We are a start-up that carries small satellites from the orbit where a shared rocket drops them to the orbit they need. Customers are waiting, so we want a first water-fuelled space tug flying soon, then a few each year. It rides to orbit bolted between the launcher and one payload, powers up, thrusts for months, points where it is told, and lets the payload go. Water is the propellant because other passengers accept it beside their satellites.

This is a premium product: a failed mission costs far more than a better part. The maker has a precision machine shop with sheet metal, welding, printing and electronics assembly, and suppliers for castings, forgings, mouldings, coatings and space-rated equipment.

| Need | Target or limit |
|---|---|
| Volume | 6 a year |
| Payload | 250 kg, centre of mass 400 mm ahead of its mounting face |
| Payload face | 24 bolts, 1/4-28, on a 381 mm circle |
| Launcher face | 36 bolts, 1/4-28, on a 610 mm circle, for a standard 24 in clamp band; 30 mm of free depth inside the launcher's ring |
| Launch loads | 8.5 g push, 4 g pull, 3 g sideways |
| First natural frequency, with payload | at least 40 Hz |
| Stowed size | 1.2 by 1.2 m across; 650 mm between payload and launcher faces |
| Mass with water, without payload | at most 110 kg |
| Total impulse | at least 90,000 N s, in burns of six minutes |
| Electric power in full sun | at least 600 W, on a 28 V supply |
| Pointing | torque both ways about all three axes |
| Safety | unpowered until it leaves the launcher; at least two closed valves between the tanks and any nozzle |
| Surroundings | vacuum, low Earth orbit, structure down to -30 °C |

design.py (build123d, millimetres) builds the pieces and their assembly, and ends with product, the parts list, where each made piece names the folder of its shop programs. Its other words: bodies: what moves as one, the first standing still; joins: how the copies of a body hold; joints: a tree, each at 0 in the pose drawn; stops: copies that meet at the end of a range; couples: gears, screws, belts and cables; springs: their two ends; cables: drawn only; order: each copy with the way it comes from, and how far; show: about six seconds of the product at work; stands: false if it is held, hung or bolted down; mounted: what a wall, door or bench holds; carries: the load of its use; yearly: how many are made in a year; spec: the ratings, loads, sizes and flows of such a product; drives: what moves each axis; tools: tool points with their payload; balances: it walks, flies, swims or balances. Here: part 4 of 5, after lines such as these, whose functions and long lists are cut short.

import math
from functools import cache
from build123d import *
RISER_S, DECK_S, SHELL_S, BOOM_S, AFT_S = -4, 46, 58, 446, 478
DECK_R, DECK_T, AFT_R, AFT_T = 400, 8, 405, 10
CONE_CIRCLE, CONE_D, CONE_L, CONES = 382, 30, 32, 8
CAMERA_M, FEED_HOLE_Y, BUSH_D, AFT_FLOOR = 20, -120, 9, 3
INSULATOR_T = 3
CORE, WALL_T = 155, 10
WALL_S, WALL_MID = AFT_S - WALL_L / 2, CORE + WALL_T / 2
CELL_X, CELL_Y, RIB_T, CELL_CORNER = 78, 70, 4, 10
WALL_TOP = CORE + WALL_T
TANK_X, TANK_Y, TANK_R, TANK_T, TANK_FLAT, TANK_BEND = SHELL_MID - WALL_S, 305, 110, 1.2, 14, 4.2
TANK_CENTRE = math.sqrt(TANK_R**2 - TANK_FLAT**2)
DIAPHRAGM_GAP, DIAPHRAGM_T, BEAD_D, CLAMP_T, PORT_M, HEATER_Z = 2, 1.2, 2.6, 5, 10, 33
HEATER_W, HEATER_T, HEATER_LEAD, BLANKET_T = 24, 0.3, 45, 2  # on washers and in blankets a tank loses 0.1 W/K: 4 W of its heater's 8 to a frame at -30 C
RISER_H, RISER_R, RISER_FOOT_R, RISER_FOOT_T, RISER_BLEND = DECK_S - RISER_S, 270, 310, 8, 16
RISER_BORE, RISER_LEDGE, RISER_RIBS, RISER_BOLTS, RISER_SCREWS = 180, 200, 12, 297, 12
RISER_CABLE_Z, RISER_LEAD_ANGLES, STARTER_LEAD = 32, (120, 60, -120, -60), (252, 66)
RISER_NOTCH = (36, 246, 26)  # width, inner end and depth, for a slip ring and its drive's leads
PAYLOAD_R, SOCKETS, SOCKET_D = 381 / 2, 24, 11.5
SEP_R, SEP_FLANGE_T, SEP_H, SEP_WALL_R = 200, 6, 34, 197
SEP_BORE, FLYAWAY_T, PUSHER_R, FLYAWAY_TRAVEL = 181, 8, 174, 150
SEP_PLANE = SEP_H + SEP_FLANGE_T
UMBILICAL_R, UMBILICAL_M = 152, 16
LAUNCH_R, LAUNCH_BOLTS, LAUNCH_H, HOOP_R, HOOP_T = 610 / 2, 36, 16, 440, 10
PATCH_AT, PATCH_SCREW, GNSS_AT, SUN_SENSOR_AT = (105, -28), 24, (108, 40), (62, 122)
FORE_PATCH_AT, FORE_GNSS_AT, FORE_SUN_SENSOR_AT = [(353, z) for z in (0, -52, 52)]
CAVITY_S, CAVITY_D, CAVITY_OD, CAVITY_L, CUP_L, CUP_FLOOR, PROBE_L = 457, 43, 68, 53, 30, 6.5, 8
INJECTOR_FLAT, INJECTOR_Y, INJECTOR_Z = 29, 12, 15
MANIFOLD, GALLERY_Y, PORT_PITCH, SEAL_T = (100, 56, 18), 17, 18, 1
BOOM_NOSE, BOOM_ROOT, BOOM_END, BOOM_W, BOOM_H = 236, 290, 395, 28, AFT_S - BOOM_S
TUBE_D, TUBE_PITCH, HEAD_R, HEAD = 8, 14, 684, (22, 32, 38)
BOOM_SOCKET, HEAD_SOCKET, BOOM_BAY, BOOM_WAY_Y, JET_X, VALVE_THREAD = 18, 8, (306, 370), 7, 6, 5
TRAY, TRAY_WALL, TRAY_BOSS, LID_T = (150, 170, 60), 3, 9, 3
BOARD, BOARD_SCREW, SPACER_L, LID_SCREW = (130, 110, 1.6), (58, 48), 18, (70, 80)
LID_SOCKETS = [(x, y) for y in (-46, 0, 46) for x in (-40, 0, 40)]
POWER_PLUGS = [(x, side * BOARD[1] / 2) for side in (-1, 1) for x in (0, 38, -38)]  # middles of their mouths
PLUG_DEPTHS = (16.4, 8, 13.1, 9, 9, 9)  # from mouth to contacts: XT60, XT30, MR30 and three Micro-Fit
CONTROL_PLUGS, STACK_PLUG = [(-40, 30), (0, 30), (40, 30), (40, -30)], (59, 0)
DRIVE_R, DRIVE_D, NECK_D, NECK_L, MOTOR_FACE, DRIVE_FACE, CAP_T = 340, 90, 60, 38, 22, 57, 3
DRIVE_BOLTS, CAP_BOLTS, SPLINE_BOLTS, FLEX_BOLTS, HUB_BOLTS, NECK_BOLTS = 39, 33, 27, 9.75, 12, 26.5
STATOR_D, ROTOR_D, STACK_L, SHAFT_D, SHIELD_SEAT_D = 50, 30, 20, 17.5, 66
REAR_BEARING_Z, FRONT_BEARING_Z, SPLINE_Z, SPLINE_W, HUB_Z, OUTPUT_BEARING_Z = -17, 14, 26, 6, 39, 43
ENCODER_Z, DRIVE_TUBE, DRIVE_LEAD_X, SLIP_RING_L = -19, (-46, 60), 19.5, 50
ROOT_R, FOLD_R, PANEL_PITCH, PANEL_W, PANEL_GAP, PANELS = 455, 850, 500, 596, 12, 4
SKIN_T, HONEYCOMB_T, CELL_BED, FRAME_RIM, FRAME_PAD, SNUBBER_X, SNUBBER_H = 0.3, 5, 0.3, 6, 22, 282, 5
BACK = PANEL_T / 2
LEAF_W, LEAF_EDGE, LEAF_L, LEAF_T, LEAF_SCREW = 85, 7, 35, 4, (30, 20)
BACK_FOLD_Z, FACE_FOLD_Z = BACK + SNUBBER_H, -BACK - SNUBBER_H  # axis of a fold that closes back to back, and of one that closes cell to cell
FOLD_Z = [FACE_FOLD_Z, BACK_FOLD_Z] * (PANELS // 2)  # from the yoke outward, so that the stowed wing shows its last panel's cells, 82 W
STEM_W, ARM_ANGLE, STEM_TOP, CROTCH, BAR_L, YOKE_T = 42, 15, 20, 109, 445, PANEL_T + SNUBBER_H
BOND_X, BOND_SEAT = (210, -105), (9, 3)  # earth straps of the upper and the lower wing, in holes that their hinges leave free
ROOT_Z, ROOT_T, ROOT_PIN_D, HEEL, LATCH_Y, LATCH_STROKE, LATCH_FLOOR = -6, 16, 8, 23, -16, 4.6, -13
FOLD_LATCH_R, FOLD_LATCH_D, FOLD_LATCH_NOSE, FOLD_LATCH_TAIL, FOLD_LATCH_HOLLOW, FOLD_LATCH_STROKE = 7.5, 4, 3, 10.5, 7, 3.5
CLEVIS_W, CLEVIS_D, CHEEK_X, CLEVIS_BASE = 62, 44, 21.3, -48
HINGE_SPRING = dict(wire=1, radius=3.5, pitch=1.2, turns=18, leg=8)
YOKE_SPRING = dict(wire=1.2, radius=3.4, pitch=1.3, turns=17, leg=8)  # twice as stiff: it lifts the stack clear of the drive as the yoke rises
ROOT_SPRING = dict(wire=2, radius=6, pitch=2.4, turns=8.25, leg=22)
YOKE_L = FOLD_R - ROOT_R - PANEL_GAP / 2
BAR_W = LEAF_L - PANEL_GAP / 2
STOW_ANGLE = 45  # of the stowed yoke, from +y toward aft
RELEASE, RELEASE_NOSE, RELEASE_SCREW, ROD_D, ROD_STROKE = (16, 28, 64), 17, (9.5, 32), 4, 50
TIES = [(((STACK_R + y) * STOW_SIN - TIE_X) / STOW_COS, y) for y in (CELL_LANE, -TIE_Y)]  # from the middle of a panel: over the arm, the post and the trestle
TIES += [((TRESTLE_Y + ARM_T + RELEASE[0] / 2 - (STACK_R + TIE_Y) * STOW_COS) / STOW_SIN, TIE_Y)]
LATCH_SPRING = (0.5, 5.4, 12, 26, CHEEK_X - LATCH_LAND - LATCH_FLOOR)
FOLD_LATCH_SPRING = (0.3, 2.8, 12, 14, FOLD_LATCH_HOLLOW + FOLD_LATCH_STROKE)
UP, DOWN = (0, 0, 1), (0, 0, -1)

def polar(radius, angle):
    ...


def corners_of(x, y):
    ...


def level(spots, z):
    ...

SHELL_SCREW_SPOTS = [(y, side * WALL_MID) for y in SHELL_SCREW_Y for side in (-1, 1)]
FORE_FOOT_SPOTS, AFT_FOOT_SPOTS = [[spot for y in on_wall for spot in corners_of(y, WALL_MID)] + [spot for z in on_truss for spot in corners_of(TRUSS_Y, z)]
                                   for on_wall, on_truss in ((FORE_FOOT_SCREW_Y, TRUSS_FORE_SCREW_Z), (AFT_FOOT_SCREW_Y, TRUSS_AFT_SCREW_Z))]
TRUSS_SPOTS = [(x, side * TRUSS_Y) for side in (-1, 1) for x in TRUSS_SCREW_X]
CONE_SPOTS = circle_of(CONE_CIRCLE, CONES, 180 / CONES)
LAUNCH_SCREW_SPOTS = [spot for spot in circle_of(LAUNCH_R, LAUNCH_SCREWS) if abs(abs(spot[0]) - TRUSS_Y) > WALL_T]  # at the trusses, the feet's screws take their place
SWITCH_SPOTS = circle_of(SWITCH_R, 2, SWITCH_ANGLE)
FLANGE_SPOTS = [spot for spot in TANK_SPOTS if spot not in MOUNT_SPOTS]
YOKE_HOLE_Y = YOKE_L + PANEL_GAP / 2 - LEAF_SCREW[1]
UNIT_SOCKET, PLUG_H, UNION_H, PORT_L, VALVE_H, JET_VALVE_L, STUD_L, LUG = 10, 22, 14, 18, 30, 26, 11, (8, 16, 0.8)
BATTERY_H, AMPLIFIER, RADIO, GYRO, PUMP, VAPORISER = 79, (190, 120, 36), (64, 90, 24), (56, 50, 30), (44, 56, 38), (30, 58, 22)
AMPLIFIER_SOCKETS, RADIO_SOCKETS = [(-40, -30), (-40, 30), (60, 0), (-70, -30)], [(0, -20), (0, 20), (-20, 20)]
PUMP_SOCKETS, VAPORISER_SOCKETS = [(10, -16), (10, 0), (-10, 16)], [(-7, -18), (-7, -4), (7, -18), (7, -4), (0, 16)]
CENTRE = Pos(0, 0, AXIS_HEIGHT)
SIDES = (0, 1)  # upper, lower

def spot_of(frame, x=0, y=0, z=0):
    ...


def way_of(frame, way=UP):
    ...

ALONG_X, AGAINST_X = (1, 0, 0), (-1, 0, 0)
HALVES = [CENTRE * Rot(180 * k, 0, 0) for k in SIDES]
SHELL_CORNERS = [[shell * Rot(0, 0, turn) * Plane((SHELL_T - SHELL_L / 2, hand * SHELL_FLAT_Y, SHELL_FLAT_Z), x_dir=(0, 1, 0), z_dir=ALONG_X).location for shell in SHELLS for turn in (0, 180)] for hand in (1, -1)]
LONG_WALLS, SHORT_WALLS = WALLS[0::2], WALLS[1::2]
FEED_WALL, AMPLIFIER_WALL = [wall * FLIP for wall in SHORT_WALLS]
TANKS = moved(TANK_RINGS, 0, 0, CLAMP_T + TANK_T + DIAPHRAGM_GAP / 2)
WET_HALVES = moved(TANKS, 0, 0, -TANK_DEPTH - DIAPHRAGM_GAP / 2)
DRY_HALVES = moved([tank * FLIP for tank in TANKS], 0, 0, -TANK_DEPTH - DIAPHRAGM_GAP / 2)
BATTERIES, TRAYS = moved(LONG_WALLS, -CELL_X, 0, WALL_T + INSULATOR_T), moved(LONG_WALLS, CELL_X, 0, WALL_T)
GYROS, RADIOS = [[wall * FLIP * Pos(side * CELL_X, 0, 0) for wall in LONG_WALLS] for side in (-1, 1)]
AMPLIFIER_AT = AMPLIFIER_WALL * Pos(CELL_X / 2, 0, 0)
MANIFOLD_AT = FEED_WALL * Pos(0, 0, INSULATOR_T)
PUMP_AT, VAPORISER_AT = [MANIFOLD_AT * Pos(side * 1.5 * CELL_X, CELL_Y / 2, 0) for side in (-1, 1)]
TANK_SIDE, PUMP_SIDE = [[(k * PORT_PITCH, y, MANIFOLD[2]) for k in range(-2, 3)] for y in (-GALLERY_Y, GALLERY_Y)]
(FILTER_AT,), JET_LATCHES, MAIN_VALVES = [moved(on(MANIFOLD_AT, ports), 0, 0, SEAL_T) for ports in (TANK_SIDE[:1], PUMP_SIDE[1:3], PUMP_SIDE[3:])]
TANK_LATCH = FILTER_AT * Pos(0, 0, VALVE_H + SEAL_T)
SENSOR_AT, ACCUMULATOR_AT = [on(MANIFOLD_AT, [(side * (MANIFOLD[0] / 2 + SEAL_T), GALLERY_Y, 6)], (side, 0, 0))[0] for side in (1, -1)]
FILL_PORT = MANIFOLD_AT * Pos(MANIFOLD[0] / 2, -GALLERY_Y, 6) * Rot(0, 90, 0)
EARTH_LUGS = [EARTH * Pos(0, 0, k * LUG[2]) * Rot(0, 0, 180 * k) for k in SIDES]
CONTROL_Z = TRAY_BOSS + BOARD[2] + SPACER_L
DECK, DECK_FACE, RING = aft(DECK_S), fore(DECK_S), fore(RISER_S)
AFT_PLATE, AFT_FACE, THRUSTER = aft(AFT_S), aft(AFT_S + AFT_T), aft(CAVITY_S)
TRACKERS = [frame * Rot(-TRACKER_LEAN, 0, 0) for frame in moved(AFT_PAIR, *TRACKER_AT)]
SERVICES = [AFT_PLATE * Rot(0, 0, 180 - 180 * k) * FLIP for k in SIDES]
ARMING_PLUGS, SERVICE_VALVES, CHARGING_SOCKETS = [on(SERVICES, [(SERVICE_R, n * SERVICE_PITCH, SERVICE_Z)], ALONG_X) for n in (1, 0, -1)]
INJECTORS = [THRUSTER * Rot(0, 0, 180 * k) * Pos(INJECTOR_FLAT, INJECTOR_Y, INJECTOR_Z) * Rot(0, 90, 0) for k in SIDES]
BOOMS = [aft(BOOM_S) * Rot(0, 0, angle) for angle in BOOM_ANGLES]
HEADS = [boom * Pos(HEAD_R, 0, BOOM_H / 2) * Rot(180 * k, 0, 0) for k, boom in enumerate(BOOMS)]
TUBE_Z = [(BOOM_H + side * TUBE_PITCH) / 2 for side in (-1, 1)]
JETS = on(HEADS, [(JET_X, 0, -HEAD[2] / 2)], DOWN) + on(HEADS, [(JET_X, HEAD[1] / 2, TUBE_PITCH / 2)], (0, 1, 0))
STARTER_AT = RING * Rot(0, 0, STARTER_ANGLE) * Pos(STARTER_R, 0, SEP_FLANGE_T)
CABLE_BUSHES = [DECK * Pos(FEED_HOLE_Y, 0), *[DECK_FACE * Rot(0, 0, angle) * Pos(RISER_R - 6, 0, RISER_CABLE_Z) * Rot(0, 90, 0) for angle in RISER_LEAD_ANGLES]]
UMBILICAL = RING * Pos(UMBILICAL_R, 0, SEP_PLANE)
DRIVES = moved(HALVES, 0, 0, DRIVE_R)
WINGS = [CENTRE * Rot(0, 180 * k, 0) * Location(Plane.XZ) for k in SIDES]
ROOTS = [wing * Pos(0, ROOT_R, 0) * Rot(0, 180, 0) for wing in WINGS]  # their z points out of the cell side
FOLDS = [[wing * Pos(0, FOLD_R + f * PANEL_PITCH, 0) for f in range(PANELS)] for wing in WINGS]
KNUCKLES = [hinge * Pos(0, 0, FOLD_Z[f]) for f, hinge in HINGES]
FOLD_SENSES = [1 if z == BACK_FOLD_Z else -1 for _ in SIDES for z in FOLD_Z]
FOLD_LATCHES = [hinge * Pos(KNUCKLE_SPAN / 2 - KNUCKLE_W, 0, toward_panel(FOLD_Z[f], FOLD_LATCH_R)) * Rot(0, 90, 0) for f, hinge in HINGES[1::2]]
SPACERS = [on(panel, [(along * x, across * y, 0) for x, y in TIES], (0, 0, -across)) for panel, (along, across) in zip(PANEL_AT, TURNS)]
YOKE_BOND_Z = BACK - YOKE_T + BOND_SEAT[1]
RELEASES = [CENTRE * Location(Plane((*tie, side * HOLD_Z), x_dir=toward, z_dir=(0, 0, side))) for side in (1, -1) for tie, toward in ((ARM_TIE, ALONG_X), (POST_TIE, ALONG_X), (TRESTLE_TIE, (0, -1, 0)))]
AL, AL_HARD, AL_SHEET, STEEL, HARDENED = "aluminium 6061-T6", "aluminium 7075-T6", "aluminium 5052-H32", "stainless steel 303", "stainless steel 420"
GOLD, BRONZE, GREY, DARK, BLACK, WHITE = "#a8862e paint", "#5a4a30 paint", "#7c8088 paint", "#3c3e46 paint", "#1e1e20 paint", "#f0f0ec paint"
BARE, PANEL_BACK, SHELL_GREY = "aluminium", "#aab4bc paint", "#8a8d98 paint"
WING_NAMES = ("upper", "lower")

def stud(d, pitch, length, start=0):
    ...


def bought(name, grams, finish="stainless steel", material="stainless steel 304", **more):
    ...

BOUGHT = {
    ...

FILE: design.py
    "Radio": bought("S-band transceiver 28 V 10 W, for two antennas", 260, BARE, AL), "Inertial unit": bought("inertial unit with gyros and magnetometer 5 V 2 W", 110, "#c86420 paint", AL),
    "Star tracker": bought("star tracker 5 V 1.5 W", 250, BLACK, AL), "Radio antenna": bought("S-band patch antenna", 40, WHITE, AL),
    "Navigation antenna": bought("satellite navigation receiver with antenna 5 V 1 W", 45, WHITE, AL, threads=stud(12, 1, STUD_L)),
    "Sun sensor": bought("sun sensor 5 V 0.1 W", 20, GOLD, AL, threads=stud(12, 1, STUD_L)),
    "Arming plug": bought("remove-before-flight socket with flight plug M12x1", 16, "red paint", AL, threads=stud(12, 1, STUD_L)),
    "Charging socket": bought("ground charging socket M12x1 with cap, 34 V 3 A", 12, GREY, AL, threads=stud(12, 1, STUD_L)),
    "Separation switch": bought("plunger switch M8, three contacts of 60 V 1 A that close as it springs out", 18, threads=stud(8, 1.25, AFT_T)),
    "Honeycomb": bought("perforated aluminium honeycomb core 5 mm, 50 kg/m3, cut to size", 68, BARE, AL_SHEET),
    "Solar cells": bought("70 triple-junction cells in five strings with cover glasses and diodes on a silicone bed, 33 V 2.5 A", 280, "#141c3c paint", "glass"),
}


def some(name, batch, count=1):
    """The names of one batch of copies of a piece."""
    return [f"{name}-{batch * count + n + 1}" for n in range(count)]


def one(name, index=0):
    return f"{name}-{index + 1}"


def leaves(k, fold, outer):
    """The two leaves on one side of a fold, and their screws."""
    return some("Back fold leaf" if FOLD_Z[fold] == BACK_FOLD_Z else "Face fold leaf", 4 * k + fold // 2 * 2 + outer, 2), some("Leaf screw", 8 * k + 2 * fold + outer, 4)


def fold_springs(k, fold):
    return some("Hinge spring", (PANELS - 1) * k + fold - 1, 2) if fold else some("Yoke spring", k, 2)


def back_skin_of(k, p):
    side = WING_NAMES[k].capitalize()
    return one(f"{side} tip skin") if p == PANELS - 1 else one(f"{side} back skin", p)


def link(k, n):
    """The bodies of a wing, from the yoke (0) to the last panel."""
    return f"{WING_NAMES[k]} yoke" if n == 0 else f"{WING_NAMES[k]} panel {n}"


def spacers_of(k, p):
    return some("Top spacer", k, len(TIES)) if p == PANELS - 1 else some("Stack spacer", (PANELS - 1) * k + p, len(TIES))


def snubbers(k, p):
    """The last panel has none: its cells face outward."""
    return some("Snubber", (PANELS - 1) * k + p, 2) if p < PANELS - 1 else []


def shell_corners(k):
    """The four corners of a shell half, with their places."""
    return [(one(f"{hand} shell corner", n), places[n]) for hand, places in zip(("Right", "Left"), SHELL_CORNERS) for n in (2 * k, 2 * k + 1)]


def wing_turned(k, angle=90 + STOW_ANGLE):
    return {f"{WING_NAMES[k]} drive": angle * (1 - 2 * k)}


def folded(k, *folds):
    """The joint values of these folds when they are shut."""
    return {name: value for f in folds for name, value in ((f"{WING_NAMES[k]} fold {f + 1} latch", FOLD_LATCH_STROKE), (f"{WING_NAMES[k]} fold {f + 1}", 180))}


bodies = {"bus": ["Deck-1"], "flyaway ring": ["Flyaway ring-1"]}
joins = [[pin, seat, "press"] for pin, seat in zip(some("Dowel", 0, 8), ["Long wall-1", "Long wall-2"] * 2 + ["Deck-1"] * 2 + ["Aft plate-1"] * 2)]
joins += [[bush, "Riser-1" if n else "Deck-1", "glue"] for n, bush in enumerate(some("Cable bush", 0, len(CABLE_BUSHES)))]
joins += [[one("Tank heater", t), one("Tank half", t), "glue"] for t in range(len(TANKS))] + [["Manifold heater-1", "Manifold-1", "glue"], ["Cavity heater-1", "Antenna cup-1", "glue"]]
joins += [[blanket, half, "glue"] for blanket, half in zip(*[some(name, 0, 2 * len(TANKS)) for name in ("Tank blanket", "Tank half")])]  # taped on
joins += [[corner, one("Shell half", k), "weld"] for k in SIDES for corner, _ in shell_corners(k)]  # TIG butt welds on a copper backing bar, dressed flush
joins += [[one("Gap pad", k), one("Avionics tray", k), "glue"] for k in SIDES]
joins += [[one("Converter", k), one("Power board", k), "glue"] for k in SIDES]  # soldered and bonded
joints = [{"name": "payload release", "type": "slide", "on": "bus", "moves": "flyaway ring", "at": spot_of(RING, z=SEP_PLANE), "axis": way_of(RING), "range": [0, FLYAWAY_TRAVEL],
           "comes_out": True, "holds_by": ["Flyaway ring-1", "Separation base-1"]}]
stops = [{"joint": "payload release", "at": 0, "between": ["Flyaway ring-1", "Socket ring-1"]}]
drives = [{"joint": "payload release", "by": ["Separation base-1", "Flyaway ring-1"], "rated": 180, "peak": 180, "speed": 400, "brake": True}]
springs, couples = [], []

for b in range(len(BOOMS)):  # epoxy bonds
    joins += [[tube, end, "glue"] for tube in some("Boom tube", b, 2) for end in (one("Boom bracket", b), one("Thruster head", b))]
    joins += [[one("Head heater", b), one("Thruster head", b), "glue"]]

for n, release in enumerate(RELEASES):
    name, case, rod = f"{WING_NAMES[n // len(TIES)]} hold-down {n % len(TIES) + 1}", one("Release case", n), one("Release rod", n)
    bodies[name] = [rod]
    joins += [[one("Rod head", n), one("Top spacer", n), "glue"]]
    joints += [{"name": name, "type": "slide", "on": "bus", "moves": name, "at": spot_of(release), "axis": way_of(release), "range": [0, ROD_STROKE]}]
    stops += [{"joint": name, "at": end, "between": [rod, case]} for end in (0, ROD_STROKE)]
    drives += [{"joint": name, "by": [case, rod], "rated": 15, "peak": 15, "speed": 500}]

for k, wing in enumerate(WING_NAMES):
    drive, root, output, rotor, latch = DRIVES[k], ROOTS[k], f"{wing} output", f"{wing} rotor", f"{wing} latch"
    inner_rings, outer_rings = some("Rotor bearing inner", k, 2), some("Rotor bearing outer", k, 2)
    bodies[rotor] = [one("Rotor", k), one("Rotor shaft", k), one("Wave generator", k), *inner_rings]
    bodies[output] = [one(name, k) for name in ("Output hub", "Output bearing inner", "Flexspline", "Harness tube", "Encoder disc", "Slip ring rotor", "Root clevis", "Root pin", "Root clip", "Root spring", "Latch bush", "Root damper case")]
    bodies[output] += some("Flexspline screw", k, 4) + some("Clevis screw", k, 4) + some("Damper screw", k, 2)
    bodies[link(k, 0)] = [one("Yoke", k), one("Latch plug", k), one("Latch spring", k), one("Root damper crank", k)]
    bodies[latch] = [one("Latch pin", k)]
    joins += [[one(a, k), one(b, k), how] for a, b, how in (
        ("Stator", "Motor housing", "glue"), ("Rotor", "Rotor shaft", "glue"), ("Wave generator", "Rotor shaft", "glue"), ("Encoder head", "Motor housing", "glue"),
        ("Harness tube", "Output hub", "glue"), ("Encoder disc", "Harness tube", "glue"), ("Slip ring rotor", "Harness tube", "glue"), ("Output bearing inner", "Output hub", "press"),
        ("Latch bush", "Root clevis", "press"), ("Root damper crank", "Yoke", "glue"))]
    joins += [[ring, one("Rotor shaft", k), "press"] for ring in inner_rings]
    joints += [
        {"name": f"{wing} drive", "type": "hinge", "on": "bus", "moves": output, "at": spot_of(drive, z=OUTPUT_BEARING_Z + 7), "axis": way_of(drive)},
        {"name": rotor, "type": "hinge", "on": "bus", "moves": rotor, "at": spot_of(drive), "axis": way_of(drive)},
        {"name": f"{wing} root", "type": "hinge", "on": output, "moves": link(k, 0), "at": spot_of(root, z=ROOT_Z), "axis": way_of(root, AGAINST_X), "range": [0, 90], "after": {**wing_turned(k), latch: LATCH_STROKE, **folded(k, 0), f"{wing} fold 1": 120}},
        {"name": latch, "type": "slide", "on": link(k, 0), "moves": latch, "at": spot_of(root, 0, LATCH_Y, ROOT_Z), "axis": way_of(root, AGAINST_X), "range": [0, LATCH_STROKE]},
    ]
    couples += [{"follows": rotor, "drive": f"{wing} drive", "ratio": -100, "between": [one("Wave generator", k), one("Flexspline", k)], "unit": True}]
    drives += [{"joint": f"{wing} drive", "by": [one("Stator", k), one("Rotor", k)], "rated": 5.6, "peak": 7, "speed": 2}]
    stops += [{"joint": f"{wing} root", "at": end, "between": [one("Yoke", k), one("Root clevis", k)]} for end in (0, 90)]
    stops += [{"joint": latch, "at": end, "between": [one("Latch pin", k), one(other, k)]} for end, other in ((0, "Latch bush"), (LATCH_STROKE, "Latch plug"))]
    reach, coil, leg = ROOT_SPRING["pitch"] * ROOT_SPRING["turns"] / 2, ROOT_SPRING["radius"], ROOT_SPRING["leg"]
    springs += [
        {"copy": one("Root spring", k), "from": [output, spot_of(root, reach, -coil, ROOT_Z - leg)], "to": [link(k, 0), spot_of(root, -reach, leg, ROOT_Z + coil)]},
        {"copy": one("Latch spring", k), "from": [link(k, 0), spot_of(root, LATCH_FLOOR, LATCH_Y, ROOT_Z)], "to": [latch, spot_of(root, LATCH_FLOOR + LATCH_SPRING[4], LATCH_Y, ROOT_Z)]},
    ]
    for f in range(PANELS):
        n, name, sense = PANELS * k + f, f"{wing} fold {f + 1}", FOLD_SENSES[f]
        (inner_leaves, inner_screws), (outer_leaves, outer_screws) = leaves(k, f, 0), leaves(k, f, 1)
        frame, core, face, back, cells = one("Panel frame", n), one("Honeycomb", n), one("Face skin", n), back_skin_of(k, f), one("Solar cells", n)
        catch, pin, spring, bush, damper = f"{name} latch", one("Fold latch pin", n), one("Fold latch spring", n), one("Latch bush", len(ROOTS) + n), one("Fold damper case", n)
        bodies[link(k, f)] += inner_leaves + inner_screws + some("Hinge pin", n, 2) + some("Hinge clip", n, 2) + fold_springs(k, f) + [bush, damper, one("Bond screw", 2 * n)]
        bodies[link(k, f + 1)] = [frame, core, face, back, cells, *snubbers(k, f), *spacers_of(k, f), *outer_leaves, *outer_screws, spring, one("Fold damper rotor", n), one("Bond screw", 2 * n + 1)]
        bodies[catch] = [pin]
        joins += [[sheet, inside, "glue"] for sheet in (face, back) for inside in (frame, core)] + [[item, face, "glue"] for item in (cells, *snubbers(k, f))]  # the skins with a conductive adhesive
        joins += [[spacer, seat, "glue"] for spacer, seat in zip(spacers_of(k, f), (core, frame, frame))] + [[bush, inner_leaves[1], "press"], [damper, one("Panel frame", n - 1) if f else one("Yoke", k), "glue"]]
        after = {catch: FOLD_LATCH_STROKE, **folded(k, *range(f + 1, PANELS)), **({} if f else {**wing_turned(k, 180), latch: LATCH_STROKE, f"{wing} root": 90})}  # with the yoke down, the stack swings out only between the booms
        joints += [
            {"name": name, "type": "hinge", "on": link(k, f), "moves": link(k, f + 1), "at": spot_of(FOLDS[k][f], z=FOLD_Z[f]), "axis": way_of(FOLDS[k][f], (sense, 0, 0)), "range": [0, 180], "after": after},
            {"name": catch, "type": "slide", "on": link(k, f + 1), "moves": catch, "at": spot_of(FOLD_LATCHES[n]), "axis": way_of(FOLD_LATCHES[n], DOWN), "range": [0, FOLD_LATCH_STROKE]},
        ]
        stops += [
            {"joint": name, "at": 0, "between": [inner_leaves[0], outer_leaves[0]]},
            {"joint": name, "at": 180, "between": [inner_leaves[0], outer_leaves[0]] if sense > 0 else [snubbers(k, f - 1)[0] if f else one("Yoke", k), snubbers(k, f)[0]]},
            {"joint": catch, "at": 0, "between": [pin, bush]}, {"joint": catch, "at": FOLD_LATCH_STROKE, "between": [pin, outer_leaves[1]]},
        ]
        floor = -FOLD_LATCH_TAIL - FOLD_LATCH_STROKE
        springs += [{"copy": spring, "from": [link(k, f + 1), spot_of(FOLD_LATCHES[n], z=floor)], "to": [catch, spot_of(FOLD_LATCHES[n], z=floor + FOLD_LATCH_SPRING[4])]}]
        size = HINGE_SPRING if f else YOKE_SPRING
        reach, coil, leg = sense * size["pitch"] * size["turns"] / 2, -sense * size["radius"], size["leg"]
        springs += [{"copy": copy, "from": [link(k, f), spot_of(knuckle, -reach, -leg, coil)], "to": [link(k, f + 1), spot_of(knuckle, reach, leg, coil)]} for copy, knuckle in zip(fold_springs(k, f), KNUCKLES[2 * n:])]
    bodies[link(k, PANELS)] += some("Rod head", k, len(TIES))


# Order of assembly


def put(names, frame=CENTRE, way=UP, travel=60):
    return {"put": [names] if isinstance(names, str) else names, "from": way_of(frame, way), "travel": travel}


def group(name, first, *steps):
    return {"group": name, "steps": [{"put": [first]}, *steps]}


def mount_steps(unit, frame, washer, first, screws, travel=60):
    """A unit goes onto the washers under its feet; then come the washers on them, and the screws."""
    under, over = [[one(washer, 2 * (first + n) + top) for n in range(len(screws))] for top in (0, 1)]
    return [put(item, frame, UP, travel) for item in (under, unit, over, screws)]


def release_steps(n):
    return [put([one("Release case", n), one("Release rod", n)], RELEASES[n], AGAINST_X, 30), put(some("Release screw", n, 2), RELEASES[n], AGAINST_X, 30)]


def long_wall_steps(k):
    """The sockets are wired on the bench and fixed in the lid by their nuts; their leads plug onto the boards while the lid is held beside the tray."""
    wall, tray, wing = LONG_WALLS[k], TRAYS[k], WING_NAMES[k]
    tanks = (2 * k, 2 * k + 1)
    halves = [(t + 4 * dry, (WET_HALVES, DRY_HALVES)[dry][t], one(("Water port", "Gas port")[dry], t)) for t in tanks for dry in (0, 1)]
    return [
        *[group(f"tank half {n + 1}", one("Tank half", n), put(port, half, UP, 140), put(one("Port nut", n), half, DOWN, 20), *[put(one("Tank heater", n), half, DOWN)] * (n in tanks),
                put(one("Tank blanket", n), half, DOWN, 120)) for n, half, port in halves],
        *[group(f"tank {t + 1}", one("Tank ring", t), *[put(item, wall, UP, 160) for item in (f"@tank half {t + 1}", one("Diaphragm", t), f"@tank half {t + 5}", one("Tank clamp", t), some("Tank screw", t, len(FLANGE_SPOTS)))]) for t in tanks],
        group(f"{wing} lid", one("Avionics lid", k), put(some("Harness socket", k, len(LID_SOCKETS)), tray, UP, 20), put(some("Socket nut", k, len(LID_SOCKETS)), tray, DOWN, 20)),
        group(f"{wing} power board", one("Power board", k), put(one("Converter", k), tray, UP, 20)),
        group(f"{wing} wall", one("Long wall", k),
              put(some("Frame truss", k, 2), wall), put(some("Truss screw", k, len(TRUSS_SPOTS)), wall, DOWN),
              *[step for t in tanks for step in mount_steps(f"@tank {t + 1}", wall, "Tank washer", 4 * t, some("Tank mount screw", t, 4), 160)],
              put(one("Hold-down trestle", k), wall, UP, 160), put(some("Trestle screw", k, 2), wall, UP, 100), *release_steps(len(TIES) * k + 2),
              *mount_steps(one("Battery", k), wall, "Battery washer", 4 * k, some("Battery screw", k, 4), 160),
              *[put(item, tray, UP, 160) for item in (one("Avionics tray", k), some("Tray screw", k, 4), one("Gap pad", k), f"@{wing} power board", some("Board spacer", k, 4),
                                                      one("Control board", k), some("Board screw", k, 4), f"@{wing} lid", some("Lid screw", k, 4))],
              *[put(item, wall, DOWN, 160) for item in (one("Radio", k), one("Inertial unit", k), some("Sensor unit screw", k, 4))]),
    ]


def boom_steps(b):
    boom, head = BOOMS[b], HEADS[b]
    return [
        group(f"head {b + 1}", one("Thruster head", b), put([one("Head heater", b), *some("Jet valve", b, 2)], head, AGAINST_X, 25), *[put(one(name, n), JETS[n], UP, 15) for n in (b, b + 4) for name in ("Nozzle seal", "Attitude nozzle")]),
        group(f"boom {b + 1}", one("Boom bracket", b), put(some("Boom tube", b, 2), boom, ALONG_X, 30), put(f"@head {b + 1}", boom, ALONG_X, 40)),
    ]


def drive_steps(k):
    drive, wing = DRIVES[k], WING_NAMES[k]
    rear, front = [[one("Rotor bearing inner", 2 * k + n), one("Rotor bearing outer", 2 * k + n)] for n in (0, 1)]
    return [
        group(f"{wing} rotor", one("Rotor shaft", k), put(one("Rotor", k), drive), put(rear, drive, DOWN), put(front, drive), put(one("Wave washer", k), drive), put(one("Motor shield", k), drive), put(one("Wave generator", k), drive)),
        group(f"{wing} motor", one("Motor housing", k), put(one("Stator", k), drive), put(f"@{wing} rotor", drive), put(one("Encoder head", k), drive, DOWN)),
        group(f"{wing} hub", one("Output hub", k), put(one("Harness tube", k), drive, DOWN)),
        group(f"{wing} drive", one("Bearing housing", k),
              put([one("Output bearing inner", k), one("Output bearing outer", k)], drive), put(one("Bearing cap", k), drive), put(some("Cap screw", k, 4), drive), put(f"@{wing} hub", drive, DOWN),
              put(one("Root clevis", k), drive), put(one("Latch bush", k), ROOTS[k], ALONG_X, 20), put(some("Clevis screw", k, 4), drive, UP, 80),
              *[put(item, drive, DOWN, 130) for item in (one("Flexspline", k), some("Flexspline screw", k, 4), one("Circular spline", k), some("Spline screw", k, 6), f"@{wing} motor", some("Housing screw", k, 4), one("Encoder disc", k),
                                                         one("Drive bracket", k), some("Drive screw", k, 4), [one("Slip ring stator", k), one("Slip ring rotor", k)], some("Slip ring screw", k, 3))]),
        put(f"@{wing} drive", CENTRE, AGAINST_X, 160), put(some("Bracket screw", k, 4), CENTRE, AGAINST_X, 130),
    ]


def wing_steps(k):
    root, wing = ROOTS[k], WINGS[k]
    steps = [
        group(link(k, 0), one("Yoke", k), *[put(item, wing) for item in leaves(k, 0, 0)], put(one("Bond screw", 2 * PANELS * k), wing, DOWN)),
        put(one("Root spring", k), root, (0, 1, 0)), put(f"@{link(k, 0)}", root), put(one("Root pin", k), root, AGAINST_X, 80), put(one("Root clip", k), root),
        *[put(item, root, AGAINST_X, 70) for item in (one("Latch pin", k), one("Latch spring", k), one("Latch plug", k), [one("Root damper case", k), one("Root damper crank", k)], some("Damper screw", k, 2))],
    ]
    for f in range(PANELS):
        n, open_side, last = PANELS * k + f, (0, 0, FOLD_SENSES[f]), f == PANELS - 1
        bonds = [one("Bond screw", 2 * n + end) for end in ((1,) if last else (1, 2))]
        steps += [
            group(link(k, f + 1), one("Face skin", n), *[put(item, wing) for item in (one("Panel frame", n), one("Honeycomb", n), back_skin_of(k, f))],
                  put(one("Solar cells", n), wing, DOWN), put(snubbers(k, f) + bonds, wing, DOWN), put(spacers_of(k, f), SPACERS[n][0]), *[put(item, wing) for item in leaves(k, f, 1)],
                  *([put(some("Rod head", k, len(TIES)), wing, DOWN)] if last else [put(item, wing) for item in leaves(k, f + 1, 0)])),
            put(f"@{link(k, f + 1)}", wing, (0, 1, 0)), put(fold_springs(k, f), wing, open_side), put(some("Hinge pin", n, 2), wing, AGAINST_X, 62),
            *[put(item, wing, ALONG_X, 30) for item in (one("Fold latch spring", n), one("Fold latch pin", n), one("Latch bush", len(ROOTS) + n))],
            put(some("Hinge clip", n, 2), wing, open_side), put([one("Fold damper case", n), one("Fold damper rotor", n)], wing, AGAINST_X, 110),
        ]
    return steps + [put([one("Hold-down arm", k), one("Hold-down post", k)], DECK_FACE), put(some("Arm screw", k, 4), DECK_FACE), *release_steps(len(TIES) * k), *release_steps(len(TIES) * k + 1)]


def every(name, count):
    return some(name, 0, count)


OUTER_CONES = [n for n, (y, z) in enumerate(CONE_SPOTS) if abs(z) > abs(y)]
order = [
    *long_wall_steps(0), *long_wall_steps(1),
    group("feed", "Manifold-1", *[put(item, FEED_WALL, AGAINST_X) for item in ("Port seal-8", ["Gallery plug-1", "Accumulator-1"])], *[put(item, FEED_WALL, ALONG_X) for item in ("Port seal-7", ["Manifold union-6", "Pressure sensor-1"])],
          *[put(item, FEED_WALL) for item in ("Manifold heater-1", every("Manifold union", 5), every("Port seal", 5), ["Filter-1", "Latch valve-2", "Latch valve-3", *every("Isolation valve", 2)],
                                              ["Port seal-6", *every("Boom union", 2), *every("Restrictor", 2)], "Latch valve-1", "Manifold union-7")]),
    group("feed wall", "Short wall-1", *mount_steps("@feed", FEED_WALL, "Feed washer", 0, every("Manifold screw", 2), 100), *mount_steps(["Pump-1", "Vaporiser-1"], FEED_WALL, "Feed washer", 2, every("Feed unit screw", 4))),
    group("amplifier wall", "Short wall-2", *[put(item, AMPLIFIER_WALL) for item in ("Amplifier-1", every("Amplifier screw", 4), "Earth lug-1", "Earth lug-2", "Earth screw-1")]),
    {"put": ["@lower wall"]}, put("@feed wall", travel=200), put("@amplifier wall", travel=330), put(some("Corner screw", 1, 8), way=DOWN, travel=160), put("@upper wall", travel=200), put(some("Corner screw", 0, 8), travel=160),
    put(some("Dowel", 0, 2), way=AGAINST_X), put(some("Dowel", 1, 2), way=ALONG_X),
    *[step for b in range(len(BOOMS)) for step in boom_steps(b)],
    group("thruster", "Cavity-1", *[put(item, THRUSTER, DOWN) for item in ("Quartz window-1", "Window seal-1", "Antenna cup-1", "Cavity heater-1", every("Cup screw", 4), "Antenna probe-1")],
          *[put(item, THRUSTER) for item in ("Cavity seal-1", "Nozzle plate-1", every("Nozzle screw", 4))]),
    *[group(f"service {k + 1}", one("Service bracket", k), put([one("Arming plug", k), one("Charging socket", k), valve], SERVICES[k], ALONG_X, 20)) for k, valve in enumerate(("Fill valve-1", "Gas valve-1"))],
    group("aft module", "Aft plate-1", *mount_steps("@thruster", AFT_FACE, "Cavity washer", 0, every("Cavity screw", 4), 100), *[put(one("Injector union", k), INJECTORS[k], UP, 10) for k in SIDES],
          *[put(item, AFT_FACE, DOWN) for b in range(len(BOOMS)) for item in (f"@boom {b + 1}", some("Boom screw", b, 3))],
          *[put(item, AFT_FACE, DOWN) for item in (some("Guide cone", 1, CONES), "@service 1", "@service 2", every("Service screw", 4))],
          *[put(item, AFT_FACE) for item in (every("Tracker cheek", 4), *[every(name, 2) for name in ("Radio antenna", "Navigation antenna", "Sun sensor", "Separation switch")], every("Sensor screw", 4))],
          put(every("Cheek screw", 8) + every("Sensor nut", 4), AFT_FACE, DOWN), *[put(item, TRACKERS[k], UP, 100) for k in SIDES for item in (one("Star tracker", k), some("Tracker screw", k, 4))]),
    *[put(item, AFT_FACE, UP, 130) for item in ("@aft module", every("Aft plate screw", 16), "Plume shield-1", every("Shield screw", 8), some("Dowel", 3, 2), "Launch ring-1", every("Launch ring screw", len(LAUNCH_SCREW_SPOTS)),
                                                every("Aft foot screw", len(AFT_FOOT_SPOTS)), "Band ring-1", every("Band ring screw", LAUNCH_BOLTS))],
    group("deck", "Deck-1", put([one("Guide cone", n) for n in range(CONES) if n not in OUTER_CONES], DECK), put(["Camera-1", "Cable bush-1"], DECK_FACE),
          *[put(some(name, 1, 2), DECK_FACE) for name in ("Radio antenna", "Navigation antenna", "Sun sensor")], put(some("Sensor screw", 1, 4), DECK_FACE), put(some("Sensor nut", 1, 4), DECK)),
    # The driver reaches the separation ring's screws through its sockets; then the flyaway ring goes on and the jaws are drawn tight.
    *[put(item, DECK_FACE, UP, 130) for item in ("@deck", every("Deck screw", 16), some("Dowel", 2, 2), "Riser-1", every("Riser screw", RISER_SCREWS), every("Fore foot screw", len(FORE_FOOT_SPOTS)),
                                                 ["Separation base-1", "Socket ring-1", "Starter case-1"], every("Separation screw", SOCKETS), "Payload connector-1", "Flyaway ring-1")],
    *[put(one("Cable bush", n), CABLE_BUSHES[n], UP, 12) for n in range(1, len(CABLE_BUSHES))],
    *drive_steps(0), *drive_steps(1),
    # The shell goes on over the finished harness; with two cones and eight screws out, a half comes off again to reach boards, battery and tanks.
    *[group(f"{WING_NAMES[k]} shell", one("Shell half", k), *[put(corner, place, DOWN) for corner, place in shell_corners(k)]) for k in SIDES],
    *[put(f"@{WING_NAMES[k]} shell", HALVES[k], UP, 380) for k in SIDES], *[put(some("Shell screw", end, len(SHELL_SCREW_SPOTS)), way=way) for end, way in enumerate((AGAINST_X, ALONG_X))],
    *[{"put": [one("Guide cone", n)], "path": [[8.5, 0, 0], [0, 0, math.copysign(80, CONE_SPOTS[n][1])]]} for n in OUTER_CONES],
    *wing_steps(0), *wing_steps(1),
]


# Harness and water lines; each lead holds its supply and its return in one sheath. Corners are (station, y, z) from the thrust axis

WIRE, POWER, COAX, WATER, BRAID = "white plastic", "#b03020 plastic", "#b87333 plastic", "stainless steel", "zinc steel"
PLUG_TOP = WALL_TOP + TRAY[2] + LID_T + PLUG_H
AFT_SOCKET_S, FORE_SOCKET_S, BOOM_AXIS_S = AFT_S + AFT_T - STUD_L, DECK_S + STUD_L, BOOM_S + BOOM_H / 2
SLIP_RING_Z = DRIVE_R - NECK_L - SLIP_RING_L + 5
BATTERY_PLUG, AMPLIFIER_PLUG, WING_PLUG, DRIVE_PLUG, SENSOR_PLUG, BOOM_PLUG, RELEASE_PLUG, FEED_PLUG, SERVICE_PLUG = range(len(LID_SOCKETS))


def cable(d, finish, *corners):
    """Straight runs between corners (body, point), with bends of four diameters; a corner on no body is the top of a free loop."""
    points = [Vector(point) for _, point in corners]
    ways = [(b - a).normalized() for a, b in zip(points, points[1:])]
    through = [(corners[0][0], points[0], ways[0])]
    for (body, _), point, before, after in zip(corners[1:], points[1:], ways, ways[1:]):
        reach = 4 * d * math.tan(math.radians(before.get_angle(after)) / 2)
        through += [(body, point - before * reach, before), (body, point + after * reach, after)] if body else []
    through.append((corners[-1][0], points[-1], ways[-1]))
    return {"d": d, "finish": finish, "through": [[body, [round(v, 2) for v in point], [round(v, 3) + 0.0 for v in way]] for body, point, way in through]}


def bus_cable(d, finish, *corners, side=0):
    return cable(d, finish, *[("bus", spot_of(HALVES[side], *corner)) for corner in corners])


def corner_on(frame, x=0, y=0, z=0):
    return tuple((frame * Pos(x, y, z)).position - CENTRE.position)


def to_plug(socket, lane, seat=None):
    """The last corners of a cable: along a lane above the avionics lid and down into a plug, at one of its eight seats."""
    x, y = [at + off for at, off in zip(LID_SOCKETS[socket], (0, 0) if seat is None else polar(4, 45 * seat))]
    return [(WALL_S + CELL_X + x, y, PLUG_TOP + height) for height in (lane, 0)]


def turned(*corners):
    return [(s, -y, -z) for s, y, z in corners]


def from_unit(frame, size, socket, rise):
    return [corner_on(frame, *socket, size[2] + UNIT_SOCKET + height) for height in (0, rise)]


def beside_boom(y_side, z_side, radius, across, station=BOOM_AXIS_S):
    return station, y_side * (radius - across) / math.sqrt(2), z_side * (radius + across) / math.sqrt(2)


def side_cables(k):
    """What each of the two avionics boxes has for itself."""
    battery_s, lead_s, through_z, fore_y = WALL_S - CELL_X, DRIVE_LEAD_X, RISER_NOTCH[1] - 8, FORE_PATCH_AT[0]
    battery_top, tracker = WALL_TOP + INSULATOR_T + BATTERY_H + UNIT_SOCKET, [corner_on(TRACKERS[0], z=z) for z in (-62, -84)]
    runs = [
        (7, POWER, (battery_s, -2, battery_top), (battery_s, -2, PLUG_TOP + 54), *to_plug(BATTERY_PLUG, 54)),
        (2.5, WIRE, (battery_s, 3.5, battery_top), (battery_s, 3.5, PLUG_TOP + 48), (330, 66, PLUG_TOP + 48), *to_plug(SERVICE_PLUG, 48, 2)),  # thermistor and heater
        (5, POWER, (13.3, -7, SLIP_RING_Z), (28, -7, SLIP_RING_Z), (48, -7, through_z), (85, -7, through_z), (130, -66, PLUG_TOP + 24), (350, -66, PLUG_TOP + 24), *to_plug(WING_PLUG, 24)),
        (3, WIRE, (lead_s, -0.6, DRIVE_R - STACK_L / 2), (lead_s, -0.6, through_z + 5), (80, 6, through_z + 5), (126, 26, PLUG_TOP + 20), (260, 26, PLUG_TOP + 20), *to_plug(DRIVE_PLUG, 20, 5)),
        (2, WIRE, (14.8, 2, DRIVE_R + ENCODER_Z - 2.5), (lead_s + 1.2, 2, DRIVE_R + ENCODER_Z - 12), (lead_s + 1.2, 2, through_z + 8), (78, 10, through_z + 8), (124, 30, PLUG_TOP + 20), (262, 30, PLUG_TOP + 20), *to_plug(DRIVE_PLUG, 20, 1)),
        (3, WIRE, *from_unit(GYROS[0], GYRO, (0, 0), 22), (244, 92, 93), (244, 92, PLUG_TOP + 28), *to_plug(SENSOR_PLUG, 28, 4)),
        (3, WIRE, *from_unit(RADIOS[0], RADIO, RADIO_SOCKETS[0], 20), (288, 92, 101), (288, 92, PLUG_TOP + 22), *to_plug(SENSOR_PLUG, 22, 3)),
        (3, COAX, *from_unit(RADIOS[0], RADIO, RADIO_SOCKETS[1], 60), (415, 80, 55), (440, *PATCH_AT), (AFT_SOCKET_S, *PATCH_AT)),
        (3, COAX, *from_unit(RADIOS[0], RADIO, RADIO_SOCKETS[2], 38), (200, -20, 83), (104, 100, 83), (100, 200, 83), (85, fore_y, 0), (FORE_SOCKET_S, fore_y, 0)),
        (3, WIRE, *tracker, (400, 40, 60), (400, 92, 106), (400, 92, PLUG_TOP + 22), *to_plug(SENSOR_PLUG, 22, 1)),
        (2.5, WIRE, (AFT_SOCKET_S, *GNSS_AT), (428, *GNSS_AT), (428, GNSS_AT[0], PLUG_TOP + 26), *to_plug(SENSOR_PLUG, 26, 0)),
        (2, WIRE, (AFT_SOCKET_S, *SUN_SENSOR_AT), (445, *SUN_SENSOR_AT), (418, 100, 122), (418, 100, PLUG_TOP + 30), *to_plug(SENSOR_PLUG, 30, 7)),
        *[(d, WIRE, (FORE_SOCKET_S, *at), (s, *at), (s, 200, 110), (s, 195, PLUG_TOP + lane), (200, 72, PLUG_TOP + lane), *to_plug(SENSOR_PLUG, lane, seat))
          for d, at, s, lane, seat in ((2.5, FORE_GNSS_AT, 94, 36, 2), (2, FORE_SUN_SENSOR_AT, 80, 33, 5))],
        *[(2.5, POWER, *[corner_on(socket[0], z=-STUD_L - inward) for inward in (0, 175)], (s, -200, 110), (s, -200, PLUG_TOP + lane), (s, 20, PLUG_TOP + lane), *to_plug(SERVICE_PLUG, lane, seat))
          for socket, s, lane, seat in ((ARMING_PLUGS, 412, 32, 7), (CHARGING_SOCKETS, 420, 35, 1))],
        (2.5, POWER, (AFT_S, *SWITCH_SPOTS[0]), (456, *SWITCH_SPOTS[0]), (456, -130, 210), (404, -120, 225), (404, -100, PLUG_TOP + 38), (404, 20, PLUG_TOP + 38), *to_plug(SERVICE_PLUG, 38, 4)),
    ]
    for y_side, seat in ((-1, None), (1, 0)):
        band = math.sqrt((TANK_R + TANK_T) ** 2 - (TANK_CENTRE - HEATER_Z) ** 2)
        heater = [corner_on(WET_HALVES[y_side > 0], *polar(band + out, -HEATER_LEAD * y_side), HEATER_Z) for out in (0, 20)]
        runs.append((2, POWER, *heater, (400, y_side * 195, heater[0][2]), (400, y_side * 195, 232), (390, y_side * 120, 232), (384, y_side * 104, PLUG_TOP + 10), (365, 46 + y_side * 20, PLUG_TOP + 10), *to_plug(FEED_PLUG, 10, seat)))
        valve_r = HEAD_R - HEAD[0] / 2 + HEAD_SOCKET - JET_VALVE_L + 4
        ends = [[(HEAD_R - HEAD[0] / 2, 0), (332, 0)], *[[(valve_r, 2.1, BOOM_S + z), (334, 2.1, BOOM_S + z)] for z in TUBE_Z]]
        for n, (d, lift) in enumerate(((2, 0), (1.2, -1.7), (1.2, 1.7))):  # heater and two valves
            passage = [(radius, BOOM_WAY_Y, BOOM_AXIS_S + lift) for radius in (316, BOOM_NOSE + 14)]
            runs.append((d, WIRE, *[beside_boom(y_side, 1, *corner) for corner in ends[n] + passage], (BOOM_AXIS_S + lift, y_side * 134, 200 + lift), (425, y_side * 134, 200 + lift),
                         (400, y_side * 110, PLUG_TOP + 42 + lift), *to_plug(BOOM_PLUG, 42 + lift, n + 3 - 2 * y_side)))
    return [bus_cable(*run, side=k) for run in runs]


def box_leads(k):
    """From the sockets in the lid to plugs on the two boards, with slack to hold the lid beside the tray; and from board to board."""
    under_lid, power_z, control_z, round_edge = TRAY[2] + LID_T - STUD_L, TRAY_BOSS + BOARD[2], CONTROL_Z + BOARD[2], BOARD[1] / 2 + 22
    leads = []
    for socket, (x, y) in zip((DRIVE_PLUG, SENSOR_PLUG, BOOM_PLUG), CONTROL_PLUGS):
        loop = [LID_SOCKETS[socket], (x, -34), (x + 17, -34), (x + 17, y - 18), (x, y)]
        leads.append((2, WIRE, (*loop[0], under_lid), *level(loop, under_lid - 8), (x, y, control_z)))
    (x, y), (socket_x, socket_y) = CONTROL_PLUGS[3], LID_SOCKETS[FEED_PLUG]
    leads.append((2, WIRE, (socket_x, socket_y - 3, under_lid), (socket_x, socket_y - 3, under_lid - 11), (x - 12, 10, under_lid - 11), (x, y, under_lid - 11), (x, y, control_z)))
    for n, (socket, (x, y)) in enumerate(zip((BATTERY_PLUG, AMPLIFIER_PLUG, WING_PLUG, RELEASE_PLUG, FEED_PLUG, SERVICE_PLUG), POWER_PLUGS)):
        edge, contacts, high = math.copysign(round_edge, y), y - math.copysign(PLUG_DEPTHS[n], y), under_lid - 12 - 1.5 * (n % 3)
        for core in ((-1.6, 1.6), (-1.6, 1.6), (-3.2, 0, 3.2))[n] if n < 3 else (0,):  # cores of 2.5 mm2, or a bundle
            start = LID_SOCKETS[socket][0] + core, LID_SOCKETS[socket][1]
            leads.append((3, POWER, (*start, under_lid), (*start, high), (x + core, edge, high), (x + core, edge, power_z + 1), (x + core, contacts, power_z + 1)))
    x, y = STACK_PLUG
    leads.append((1, WIRE, (x, y, power_z), (x, y, power_z + 12), (x + 10, y, power_z + 12), (x + 10, y, control_z + 11), (x, y, control_z + 11), (x, y, control_z)))
    return [cable(d, finish, *[("bus", spot_of(TRAYS[k], *corner)) for corner in corners]) for d, finish, *corners in leads]

def release_cables():
    """Starter, payload, camera, the six releases, and the strap that takes the second circuit of each to the other box."""
    lead = corner_on(RING, *polar(*STARTER_LEAD))[1:]
    runs = [
        bus_cable(3, POWER, *[corner_on(STARTER_AT, x, 0, 16) for x in (20, 38)], (RISER_S - SEP_FLANGE_T - 16, *lead), (90, *lead), (135, -40, PLUG_TOP + 14), (240, 46, PLUG_TOP + 14), *to_plug(RELEASE_PLUG, 14, 5)),
        bus_cable(4, POWER, corner_on(UMBILICAL, z=-24), (14, -UMBILICAL_R, 0), (28, FEED_HOLE_Y, 0), (85, FEED_HOLE_Y, 0), (110, -110, 100), (110, -110, PLUG_TOP + 66), (280, 30, PLUG_TOP + 66), *to_plug(FEED_PLUG, 66, 5)),
        bus_cable(3, WIRE, (DECK_S + 30, 0, 0), (130, 0, 0), (130, 110, 100), (130, 110, PLUG_TOP + 40), (300, 70, PLUG_TOP + 40), *to_plug(SENSOR_PLUG, 40, 6), side=1),
        bus_cable(3, POWER, *to_plug(RELEASE_PLUG, 58, 0)[::-1], (132, 96, PLUG_TOP + 58), (132, 96, -PLUG_TOP - 58), *turned(*to_plug(RELEASE_PLUG, 58, 0))),
    ]
    for n, release in enumerate(RELEASES[: len(TIES)]):
        (s, y, z), lane = corner_on(release, z=-RELEASE_NOSE - RELEASE[2]), 44 + 4 * n
        if n < 2:
            hole = [(DECK_S - RISER_CABLE_Z, *polar(radius, RISER_LEAD_ANGLES[1 - n])) for radius in (RISER_R + 25, RISER_R - 25)]
            way = [(s - 4, y, z), (s - 4, y, z - 24), *hole, (90, *hole[1][1:]), (135, hole[1][1], PLUG_TOP + lane)]
        else:
            way = [(s, y, z), (s, y, PLUG_TOP + lane), (s, 120, PLUG_TOP + lane)]
        plug = to_plug(RELEASE_PLUG, lane, 4 - n)
        runs += [bus_cable(2.5, POWER, *way, *plug), bus_cable(2.5, POWER, *[(s, y, -z) for s, y, z in way], *turned(*plug))]
    return runs


def valve_lead(valve, side=1, reach=40):
    return [corner_on(valve, 0, side * out, VALVE_H / 2) for out in (8, reach)]


def propulsion_cables():
    """Power to the amplifier from both boxes, its data and coaxial lines, and the feed's leads."""
    top = MANIFOLD[2]
    runs = [bus_cable(6, COAX, *from_unit(AMPLIFIER_AT, AMPLIFIER, AMPLIFIER_SOCKETS[2], CORE - AMPLIFIER[2] - UNIT_SOCKET), (CAVITY_S - CUP_L - 20, 0, 0)),
            bus_cable(3, WIRE, *to_plug(SENSOR_PLUG, 62, 6)[::-1], (122, 92, PLUG_TOP + 62), (122, 92, -PLUG_TOP - 62), *turned(*to_plug(SENSOR_PLUG, 62))),
            bus_cable(2, WIRE, *from_unit(AMPLIFIER_AT, AMPLIFIER, AMPLIFIER_SOCKETS[3], 14), (248, 95, -100), (248, 95, -PLUG_TOP - 16), (320, 20, -PLUG_TOP - 16), *turned(*to_plug(SENSOR_PLUG, 16)))]
    for k, z_side in enumerate((1, -1)):
        plug = to_plug(AMPLIFIER_PLUG, 76)
        runs.append(bus_cable(7, POWER, *from_unit(AMPLIFIER_AT, AMPLIFIER, AMPLIFIER_SOCKETS[1 - k], 45), (272, 64, z_side * 85), (276, 110, z_side * 135), (276, 110, z_side * (PLUG_TOP + 76)), *(turned(*plug) if k else plug)))
    cup = [corner_on(THRUSTER, 0, -radius, -CUP_L / 2) for radius in (CAVITY_OD / 2 - 0.2, CAVITY_OD / 2 + 12)]
    feed = [
        (2.5, from_unit(PUMP_AT, PUMP, PUMP_SOCKETS[2], 14), (244, -104, -112)),
        (3, from_unit(VAPORISER_AT, VAPORISER, VAPORISER_SOCKETS[4], 16), (288, -116, -112)),
        (2, [corner_on(SENSOR_AT, z=z) for z in (26, 38)] + [(354, -136, -70)], (288, -104, -112)),
        *[(2, valve_lead(valve), (s, -120, -112)) for valve, s in zip(MAIN_VALVES, (270, 280))],
        (2, [corner_on(MANIFOLD_AT, -27, 0, top + z) for z in (0.3, 52)] + [(239, -82, -60)], (246, -94, -112)),
        (2, [corner_on(TANK_LATCH, -out, 0, VALVE_H / 2) for out in (8, 26)] + [(204, -87, -70)], (252, -112, -112)),
        (2, cup + [(420, -90, -70)], (410, -100, -112)),
    ]
    for n, (d, start, (s, y, z)) in enumerate(feed):
        runs.append(bus_cable(d, WIRE, *start, (s, y, z), (s, y, -PLUG_TOP - 46 - 3 * n), *turned(*to_plug(FEED_PLUG, 46 + 3 * n, 0.8 + 0.9 * n))))
    for k, (start, (s, y)) in enumerate(((valve_lead(JET_LATCHES[1], -1, 14) + [(257, -118, 17)], (257, -118)), (valve_lead(JET_LATCHES[0]), (260, -110)))):  # each box shuts off its own jets
        plug, z_side = to_plug(BOOM_PLUG, 72, 4), 1 - 2 * k
        runs.append(bus_cable(2, WIRE, *start, (s, y, z_side * 112), (s, y, z_side * (PLUG_TOP + 72)), *(turned(*plug) if k else plug)))
    return runs


def earth_leads(k):
    """To the one earth screw, on a bare spot of the wall: from the minus of a box's battery plug, and from a wing by its own ways of the slip ring."""
    z_side, through_z, plug = 1 - 2 * k, RISER_NOTCH[1] - 8, to_plug(BATTERY_PLUG, 68, 2)
    ring = [(13.3, 7, SLIP_RING_Z), (28, 7, SLIP_RING_Z), (48, 9, through_z - 3), (85, 9, through_z - 3)]
    leads = []
    for d, start, (s, y, z), x in ((3, plug[::-1], (112, 116, PLUG_TOP + 68), 1.5), (2, ring, (96, 106, through_z - 3), -1.5)):
        lug = [corner_on(EARTH_LUGS[k], x, LUG[1] + out, LUG[2] + d / 2) for out in (24, -4)]
        leads.append(bus_cable(d, BRAID, *(turned(*start) if k else start), (s, y, z_side * z), (s, y, z_side * 90), *lug))
    return leads


def water_lines():
    """Every water line is wound with a trace heater, fed at the manifold, and wrapped in foil."""
    top, on_valve = MANIFOLD[2], SEAL_T + VALVE_H + UNION_H

    def port(spot, height, rise):
        return [corner_on(MANIFOLD_AT, *spot[:2], top + height + up) for up in (0, rise)]

    lines = []
    for n, half in enumerate(WET_HALVES):
        s, y, z = corner_on(half, z=-PORT_L)
        y_side, z_side, union_at = math.copysign(1, y), math.copysign(1, z), port(TANK_SIDE[n + 1], UNION_H, 60)
        lane_s = min(union_at[1][0], 292)
        lines.append([(s, y, z), (s, y, z_side * 14), (lane_s, y_side * 182, z_side * 14), (lane_s, y_side * 182, z_side * 80), (lane_s, union_at[1][1], z_side * 80), *union_at[::-1]])
    lines += [port(TANK_SIDE[0], SEAL_T + VALVE_H + on_valve, 20) + from_unit(PUMP_AT, PUMP, PUMP_SOCKETS[0], 66)[::-1], from_unit(PUMP_AT, PUMP, PUMP_SOCKETS[1], 20) + port(PUMP_SIDE[0], UNION_H, 36)[::-1]]
    lines.append([*[corner_on(FILL_PORT, z=UNION_H + out) for out in (0, 20)], (380, -135, 100), (420, -135, 110), (420, -185, 110), (440, -215, 50), *[corner_on(SERVICE_VALVES[0], z=-STUD_L - inward) for inward in (130, 0)]])
    for k in SIDES:
        lines.append(port(PUMP_SIDE[4 - k], on_valve, 15 + 8 * k) + from_unit(VAPORISER_AT, VAPORISER, VAPORISER_SOCKETS[k], 46 + 8 * k)[::-1])
        round_cavity = [(402, -40, -55), (402, 68, -55), (440, 68, INJECTOR_Y)] * (1 - k)
        lines.append(from_unit(VAPORISER_AT, VAPORISER, VAPORISER_SOCKETS[3 - k], 55) + round_cavity + [corner_on(INJECTORS[k], z=UNION_H + out) for out in (25, 0)])
    runs = [bus_cable(3.2, WATER, *line) for line in lines]
    for y_side, z_side in corners_of(1, 1):
        for lift, z in zip((-1.2, 1.2), TUBE_Z):  # capillaries to the jet valves
            start = port(PUMP_SIDE[1 + (z_side > 0)], on_valve, 38 + lift)
            to_valve = [(BOOM_NOSE + 14, -BOOM_WAY_Y, BOOM_AXIS_S + lift), (314, -BOOM_WAY_Y, BOOM_AXIS_S + lift), (330, 0, BOOM_S + z), (HEAD_R - HEAD[0] / 2 + HEAD_SOCKET - JET_VALVE_L, 0, BOOM_S + z)]
            runs.append(bus_cable(2.2, WATER, *start, (330, start[1][1], z_side * 76 + lift), (400, y_side * 112, z_side * 90 + lift), (450, y_side * 135, z_side * 90 + lift), (450, y_side * 176, z_side * 90 + lift),
                                  (BOOM_AXIS_S + lift, y_side * 176, z_side * 140), *[beside_boom(y_side, z_side, *corner) for corner in to_valve]))
    return runs


def gas_lines():
    """From the charging valve to the dry side of all four tanks."""
    (s, y, z), (valve_s, valve_y, _), slot_y = corner_on(DRY_HALVES[1], z=-PORT_L), corner_on(SERVICE_VALVES[1], z=-STUD_L), FORE_PATCH_AT[0]
    lines = [[(s - 2, -y, z), (s - 2, -y, z + 36), (s - 30, 50 - y, z + 42), (s - 30, y - 50, z + 42), (s - 2, y, z + 36), (s - 2, y, z)], [(s + 2, y, z), (s + 2, y, z + 18), (400, slot_y, z - 10), (400, slot_y, 2), (valve_s, slot_y, 2), (valve_s, valve_y, 2)]]
    return [bus_cable(3.2, WATER, *[(s, y, side * z) for s, y, z in line]) for side in (1, -1) for line in lines]


def on_wing(k, d, finish, *corners):
    """Corners are measured from the root, with z out of the panels' backs."""
    return cable(d, finish, *[(body, spot_of(WINGS[k], x, ROOT_R + y, z)) for body, (x, y, z) in corners])


def over_root(k, x):
    """Up the tube, out of the clevis, in a loop round the yoke's heel, and along the arm that has no tie."""
    arm, output, yoke = 1 - 2 * k, f"{WING_NAMES[k]} output", link(k, 0)
    return [(output, (x, DRIVE_R + DRIVE_TUBE[0] - ROOT_R, 0)), (output, (x, -34, 0)), (output, (x, -34, -26)), (None, (x, -14, -80)),
            (yoke, (x, 62, -2)), (yoke, (x + 22 * arm, CROTCH, -2)), (yoke, (x + 88 * arm, YOKE_L - BAR_W + 7 + x * arm, -2))]


def over_fold(f):
    """The top of a lead's loop: on a fold that closes back to back, it goes round the outside."""
    return FOLD_R - ROOT_R + f * PANEL_PITCH, -34 if FOLD_Z[f] == BACK_FOLD_Z else -14


def wing_harness(k, panel):
    """A pair from the slip ring to one panel."""
    x, skin_z = 1.7 * (panel - 1.5), -BACK - CELL_BED - 0.8
    corners = over_root(k, x)
    corners += [(link(k, 0), (x, corners[-1][1][1], -2)), (link(k, 0), (x, YOKE_L - BAR_W + 15, BACK - YOKE_T - 2))]
    for f in range(panel + 1):
        fold_y, top = over_fold(f)
        corners += [(link(k, f), (x, fold_y - 20, skin_z))] * (f > 0) + [(None, (x, fold_y, top)), (link(k, f + 1), (x, fold_y + 20, skin_z))]
    return on_wing(k, 1.5, POWER, *corners, (link(k, panel + 1), (x, fold_y + PANEL_PITCH / 2, skin_z)))


def wing_bonds(k):
    """An earth core past drive and root to the yoke, with a spur to the clevis, and a braid over each fold."""
    x, head, output, yoke = BOND_X[k], 0.55 * 4, f"{WING_NAMES[k]} output", link(k, 0)
    tube, clevis, *others = over_root(k, 0)
    core = [(body, (at, y, z - 1.5)) for body, (at, y, z) in (tube, clevis, *others)]
    core += [(yoke, (math.copysign(96, x), YOKE_HOLE_Y - 4, BACK - YOKE_T - 1.5)), (yoke, (x - math.copysign(3, x), YOKE_HOLE_Y, BACK - YOKE_T - 1.5)), (yoke, (x, YOKE_HOLE_Y, YOKE_BOND_Z - head))]
    screw = polar(HUB_BOLTS, -45)
    bonds = [on_wing(k, 1, BRAID, *core), on_wing(k, 1, BRAID, (output, (0, -38, -1.5)), (output, (screw[0], -38, screw[1])), (output, (screw[0], CLEVIS_BASE + 4, screw[1])))]
    for f in range(PANELS):
        (fold_y, top), inner = over_fold(f), (-BACK if f else YOKE_BOND_Z) - head
        bonds.append(on_wing(k, 1, BRAID, (link(k, f), (x, fold_y - LEAF_SCREW[1], inner)), (None, (x, fold_y, top - 4)), (link(k, f + 1), (x, fold_y + LEAF_SCREW[1], -BACK - head))))
    return bonds
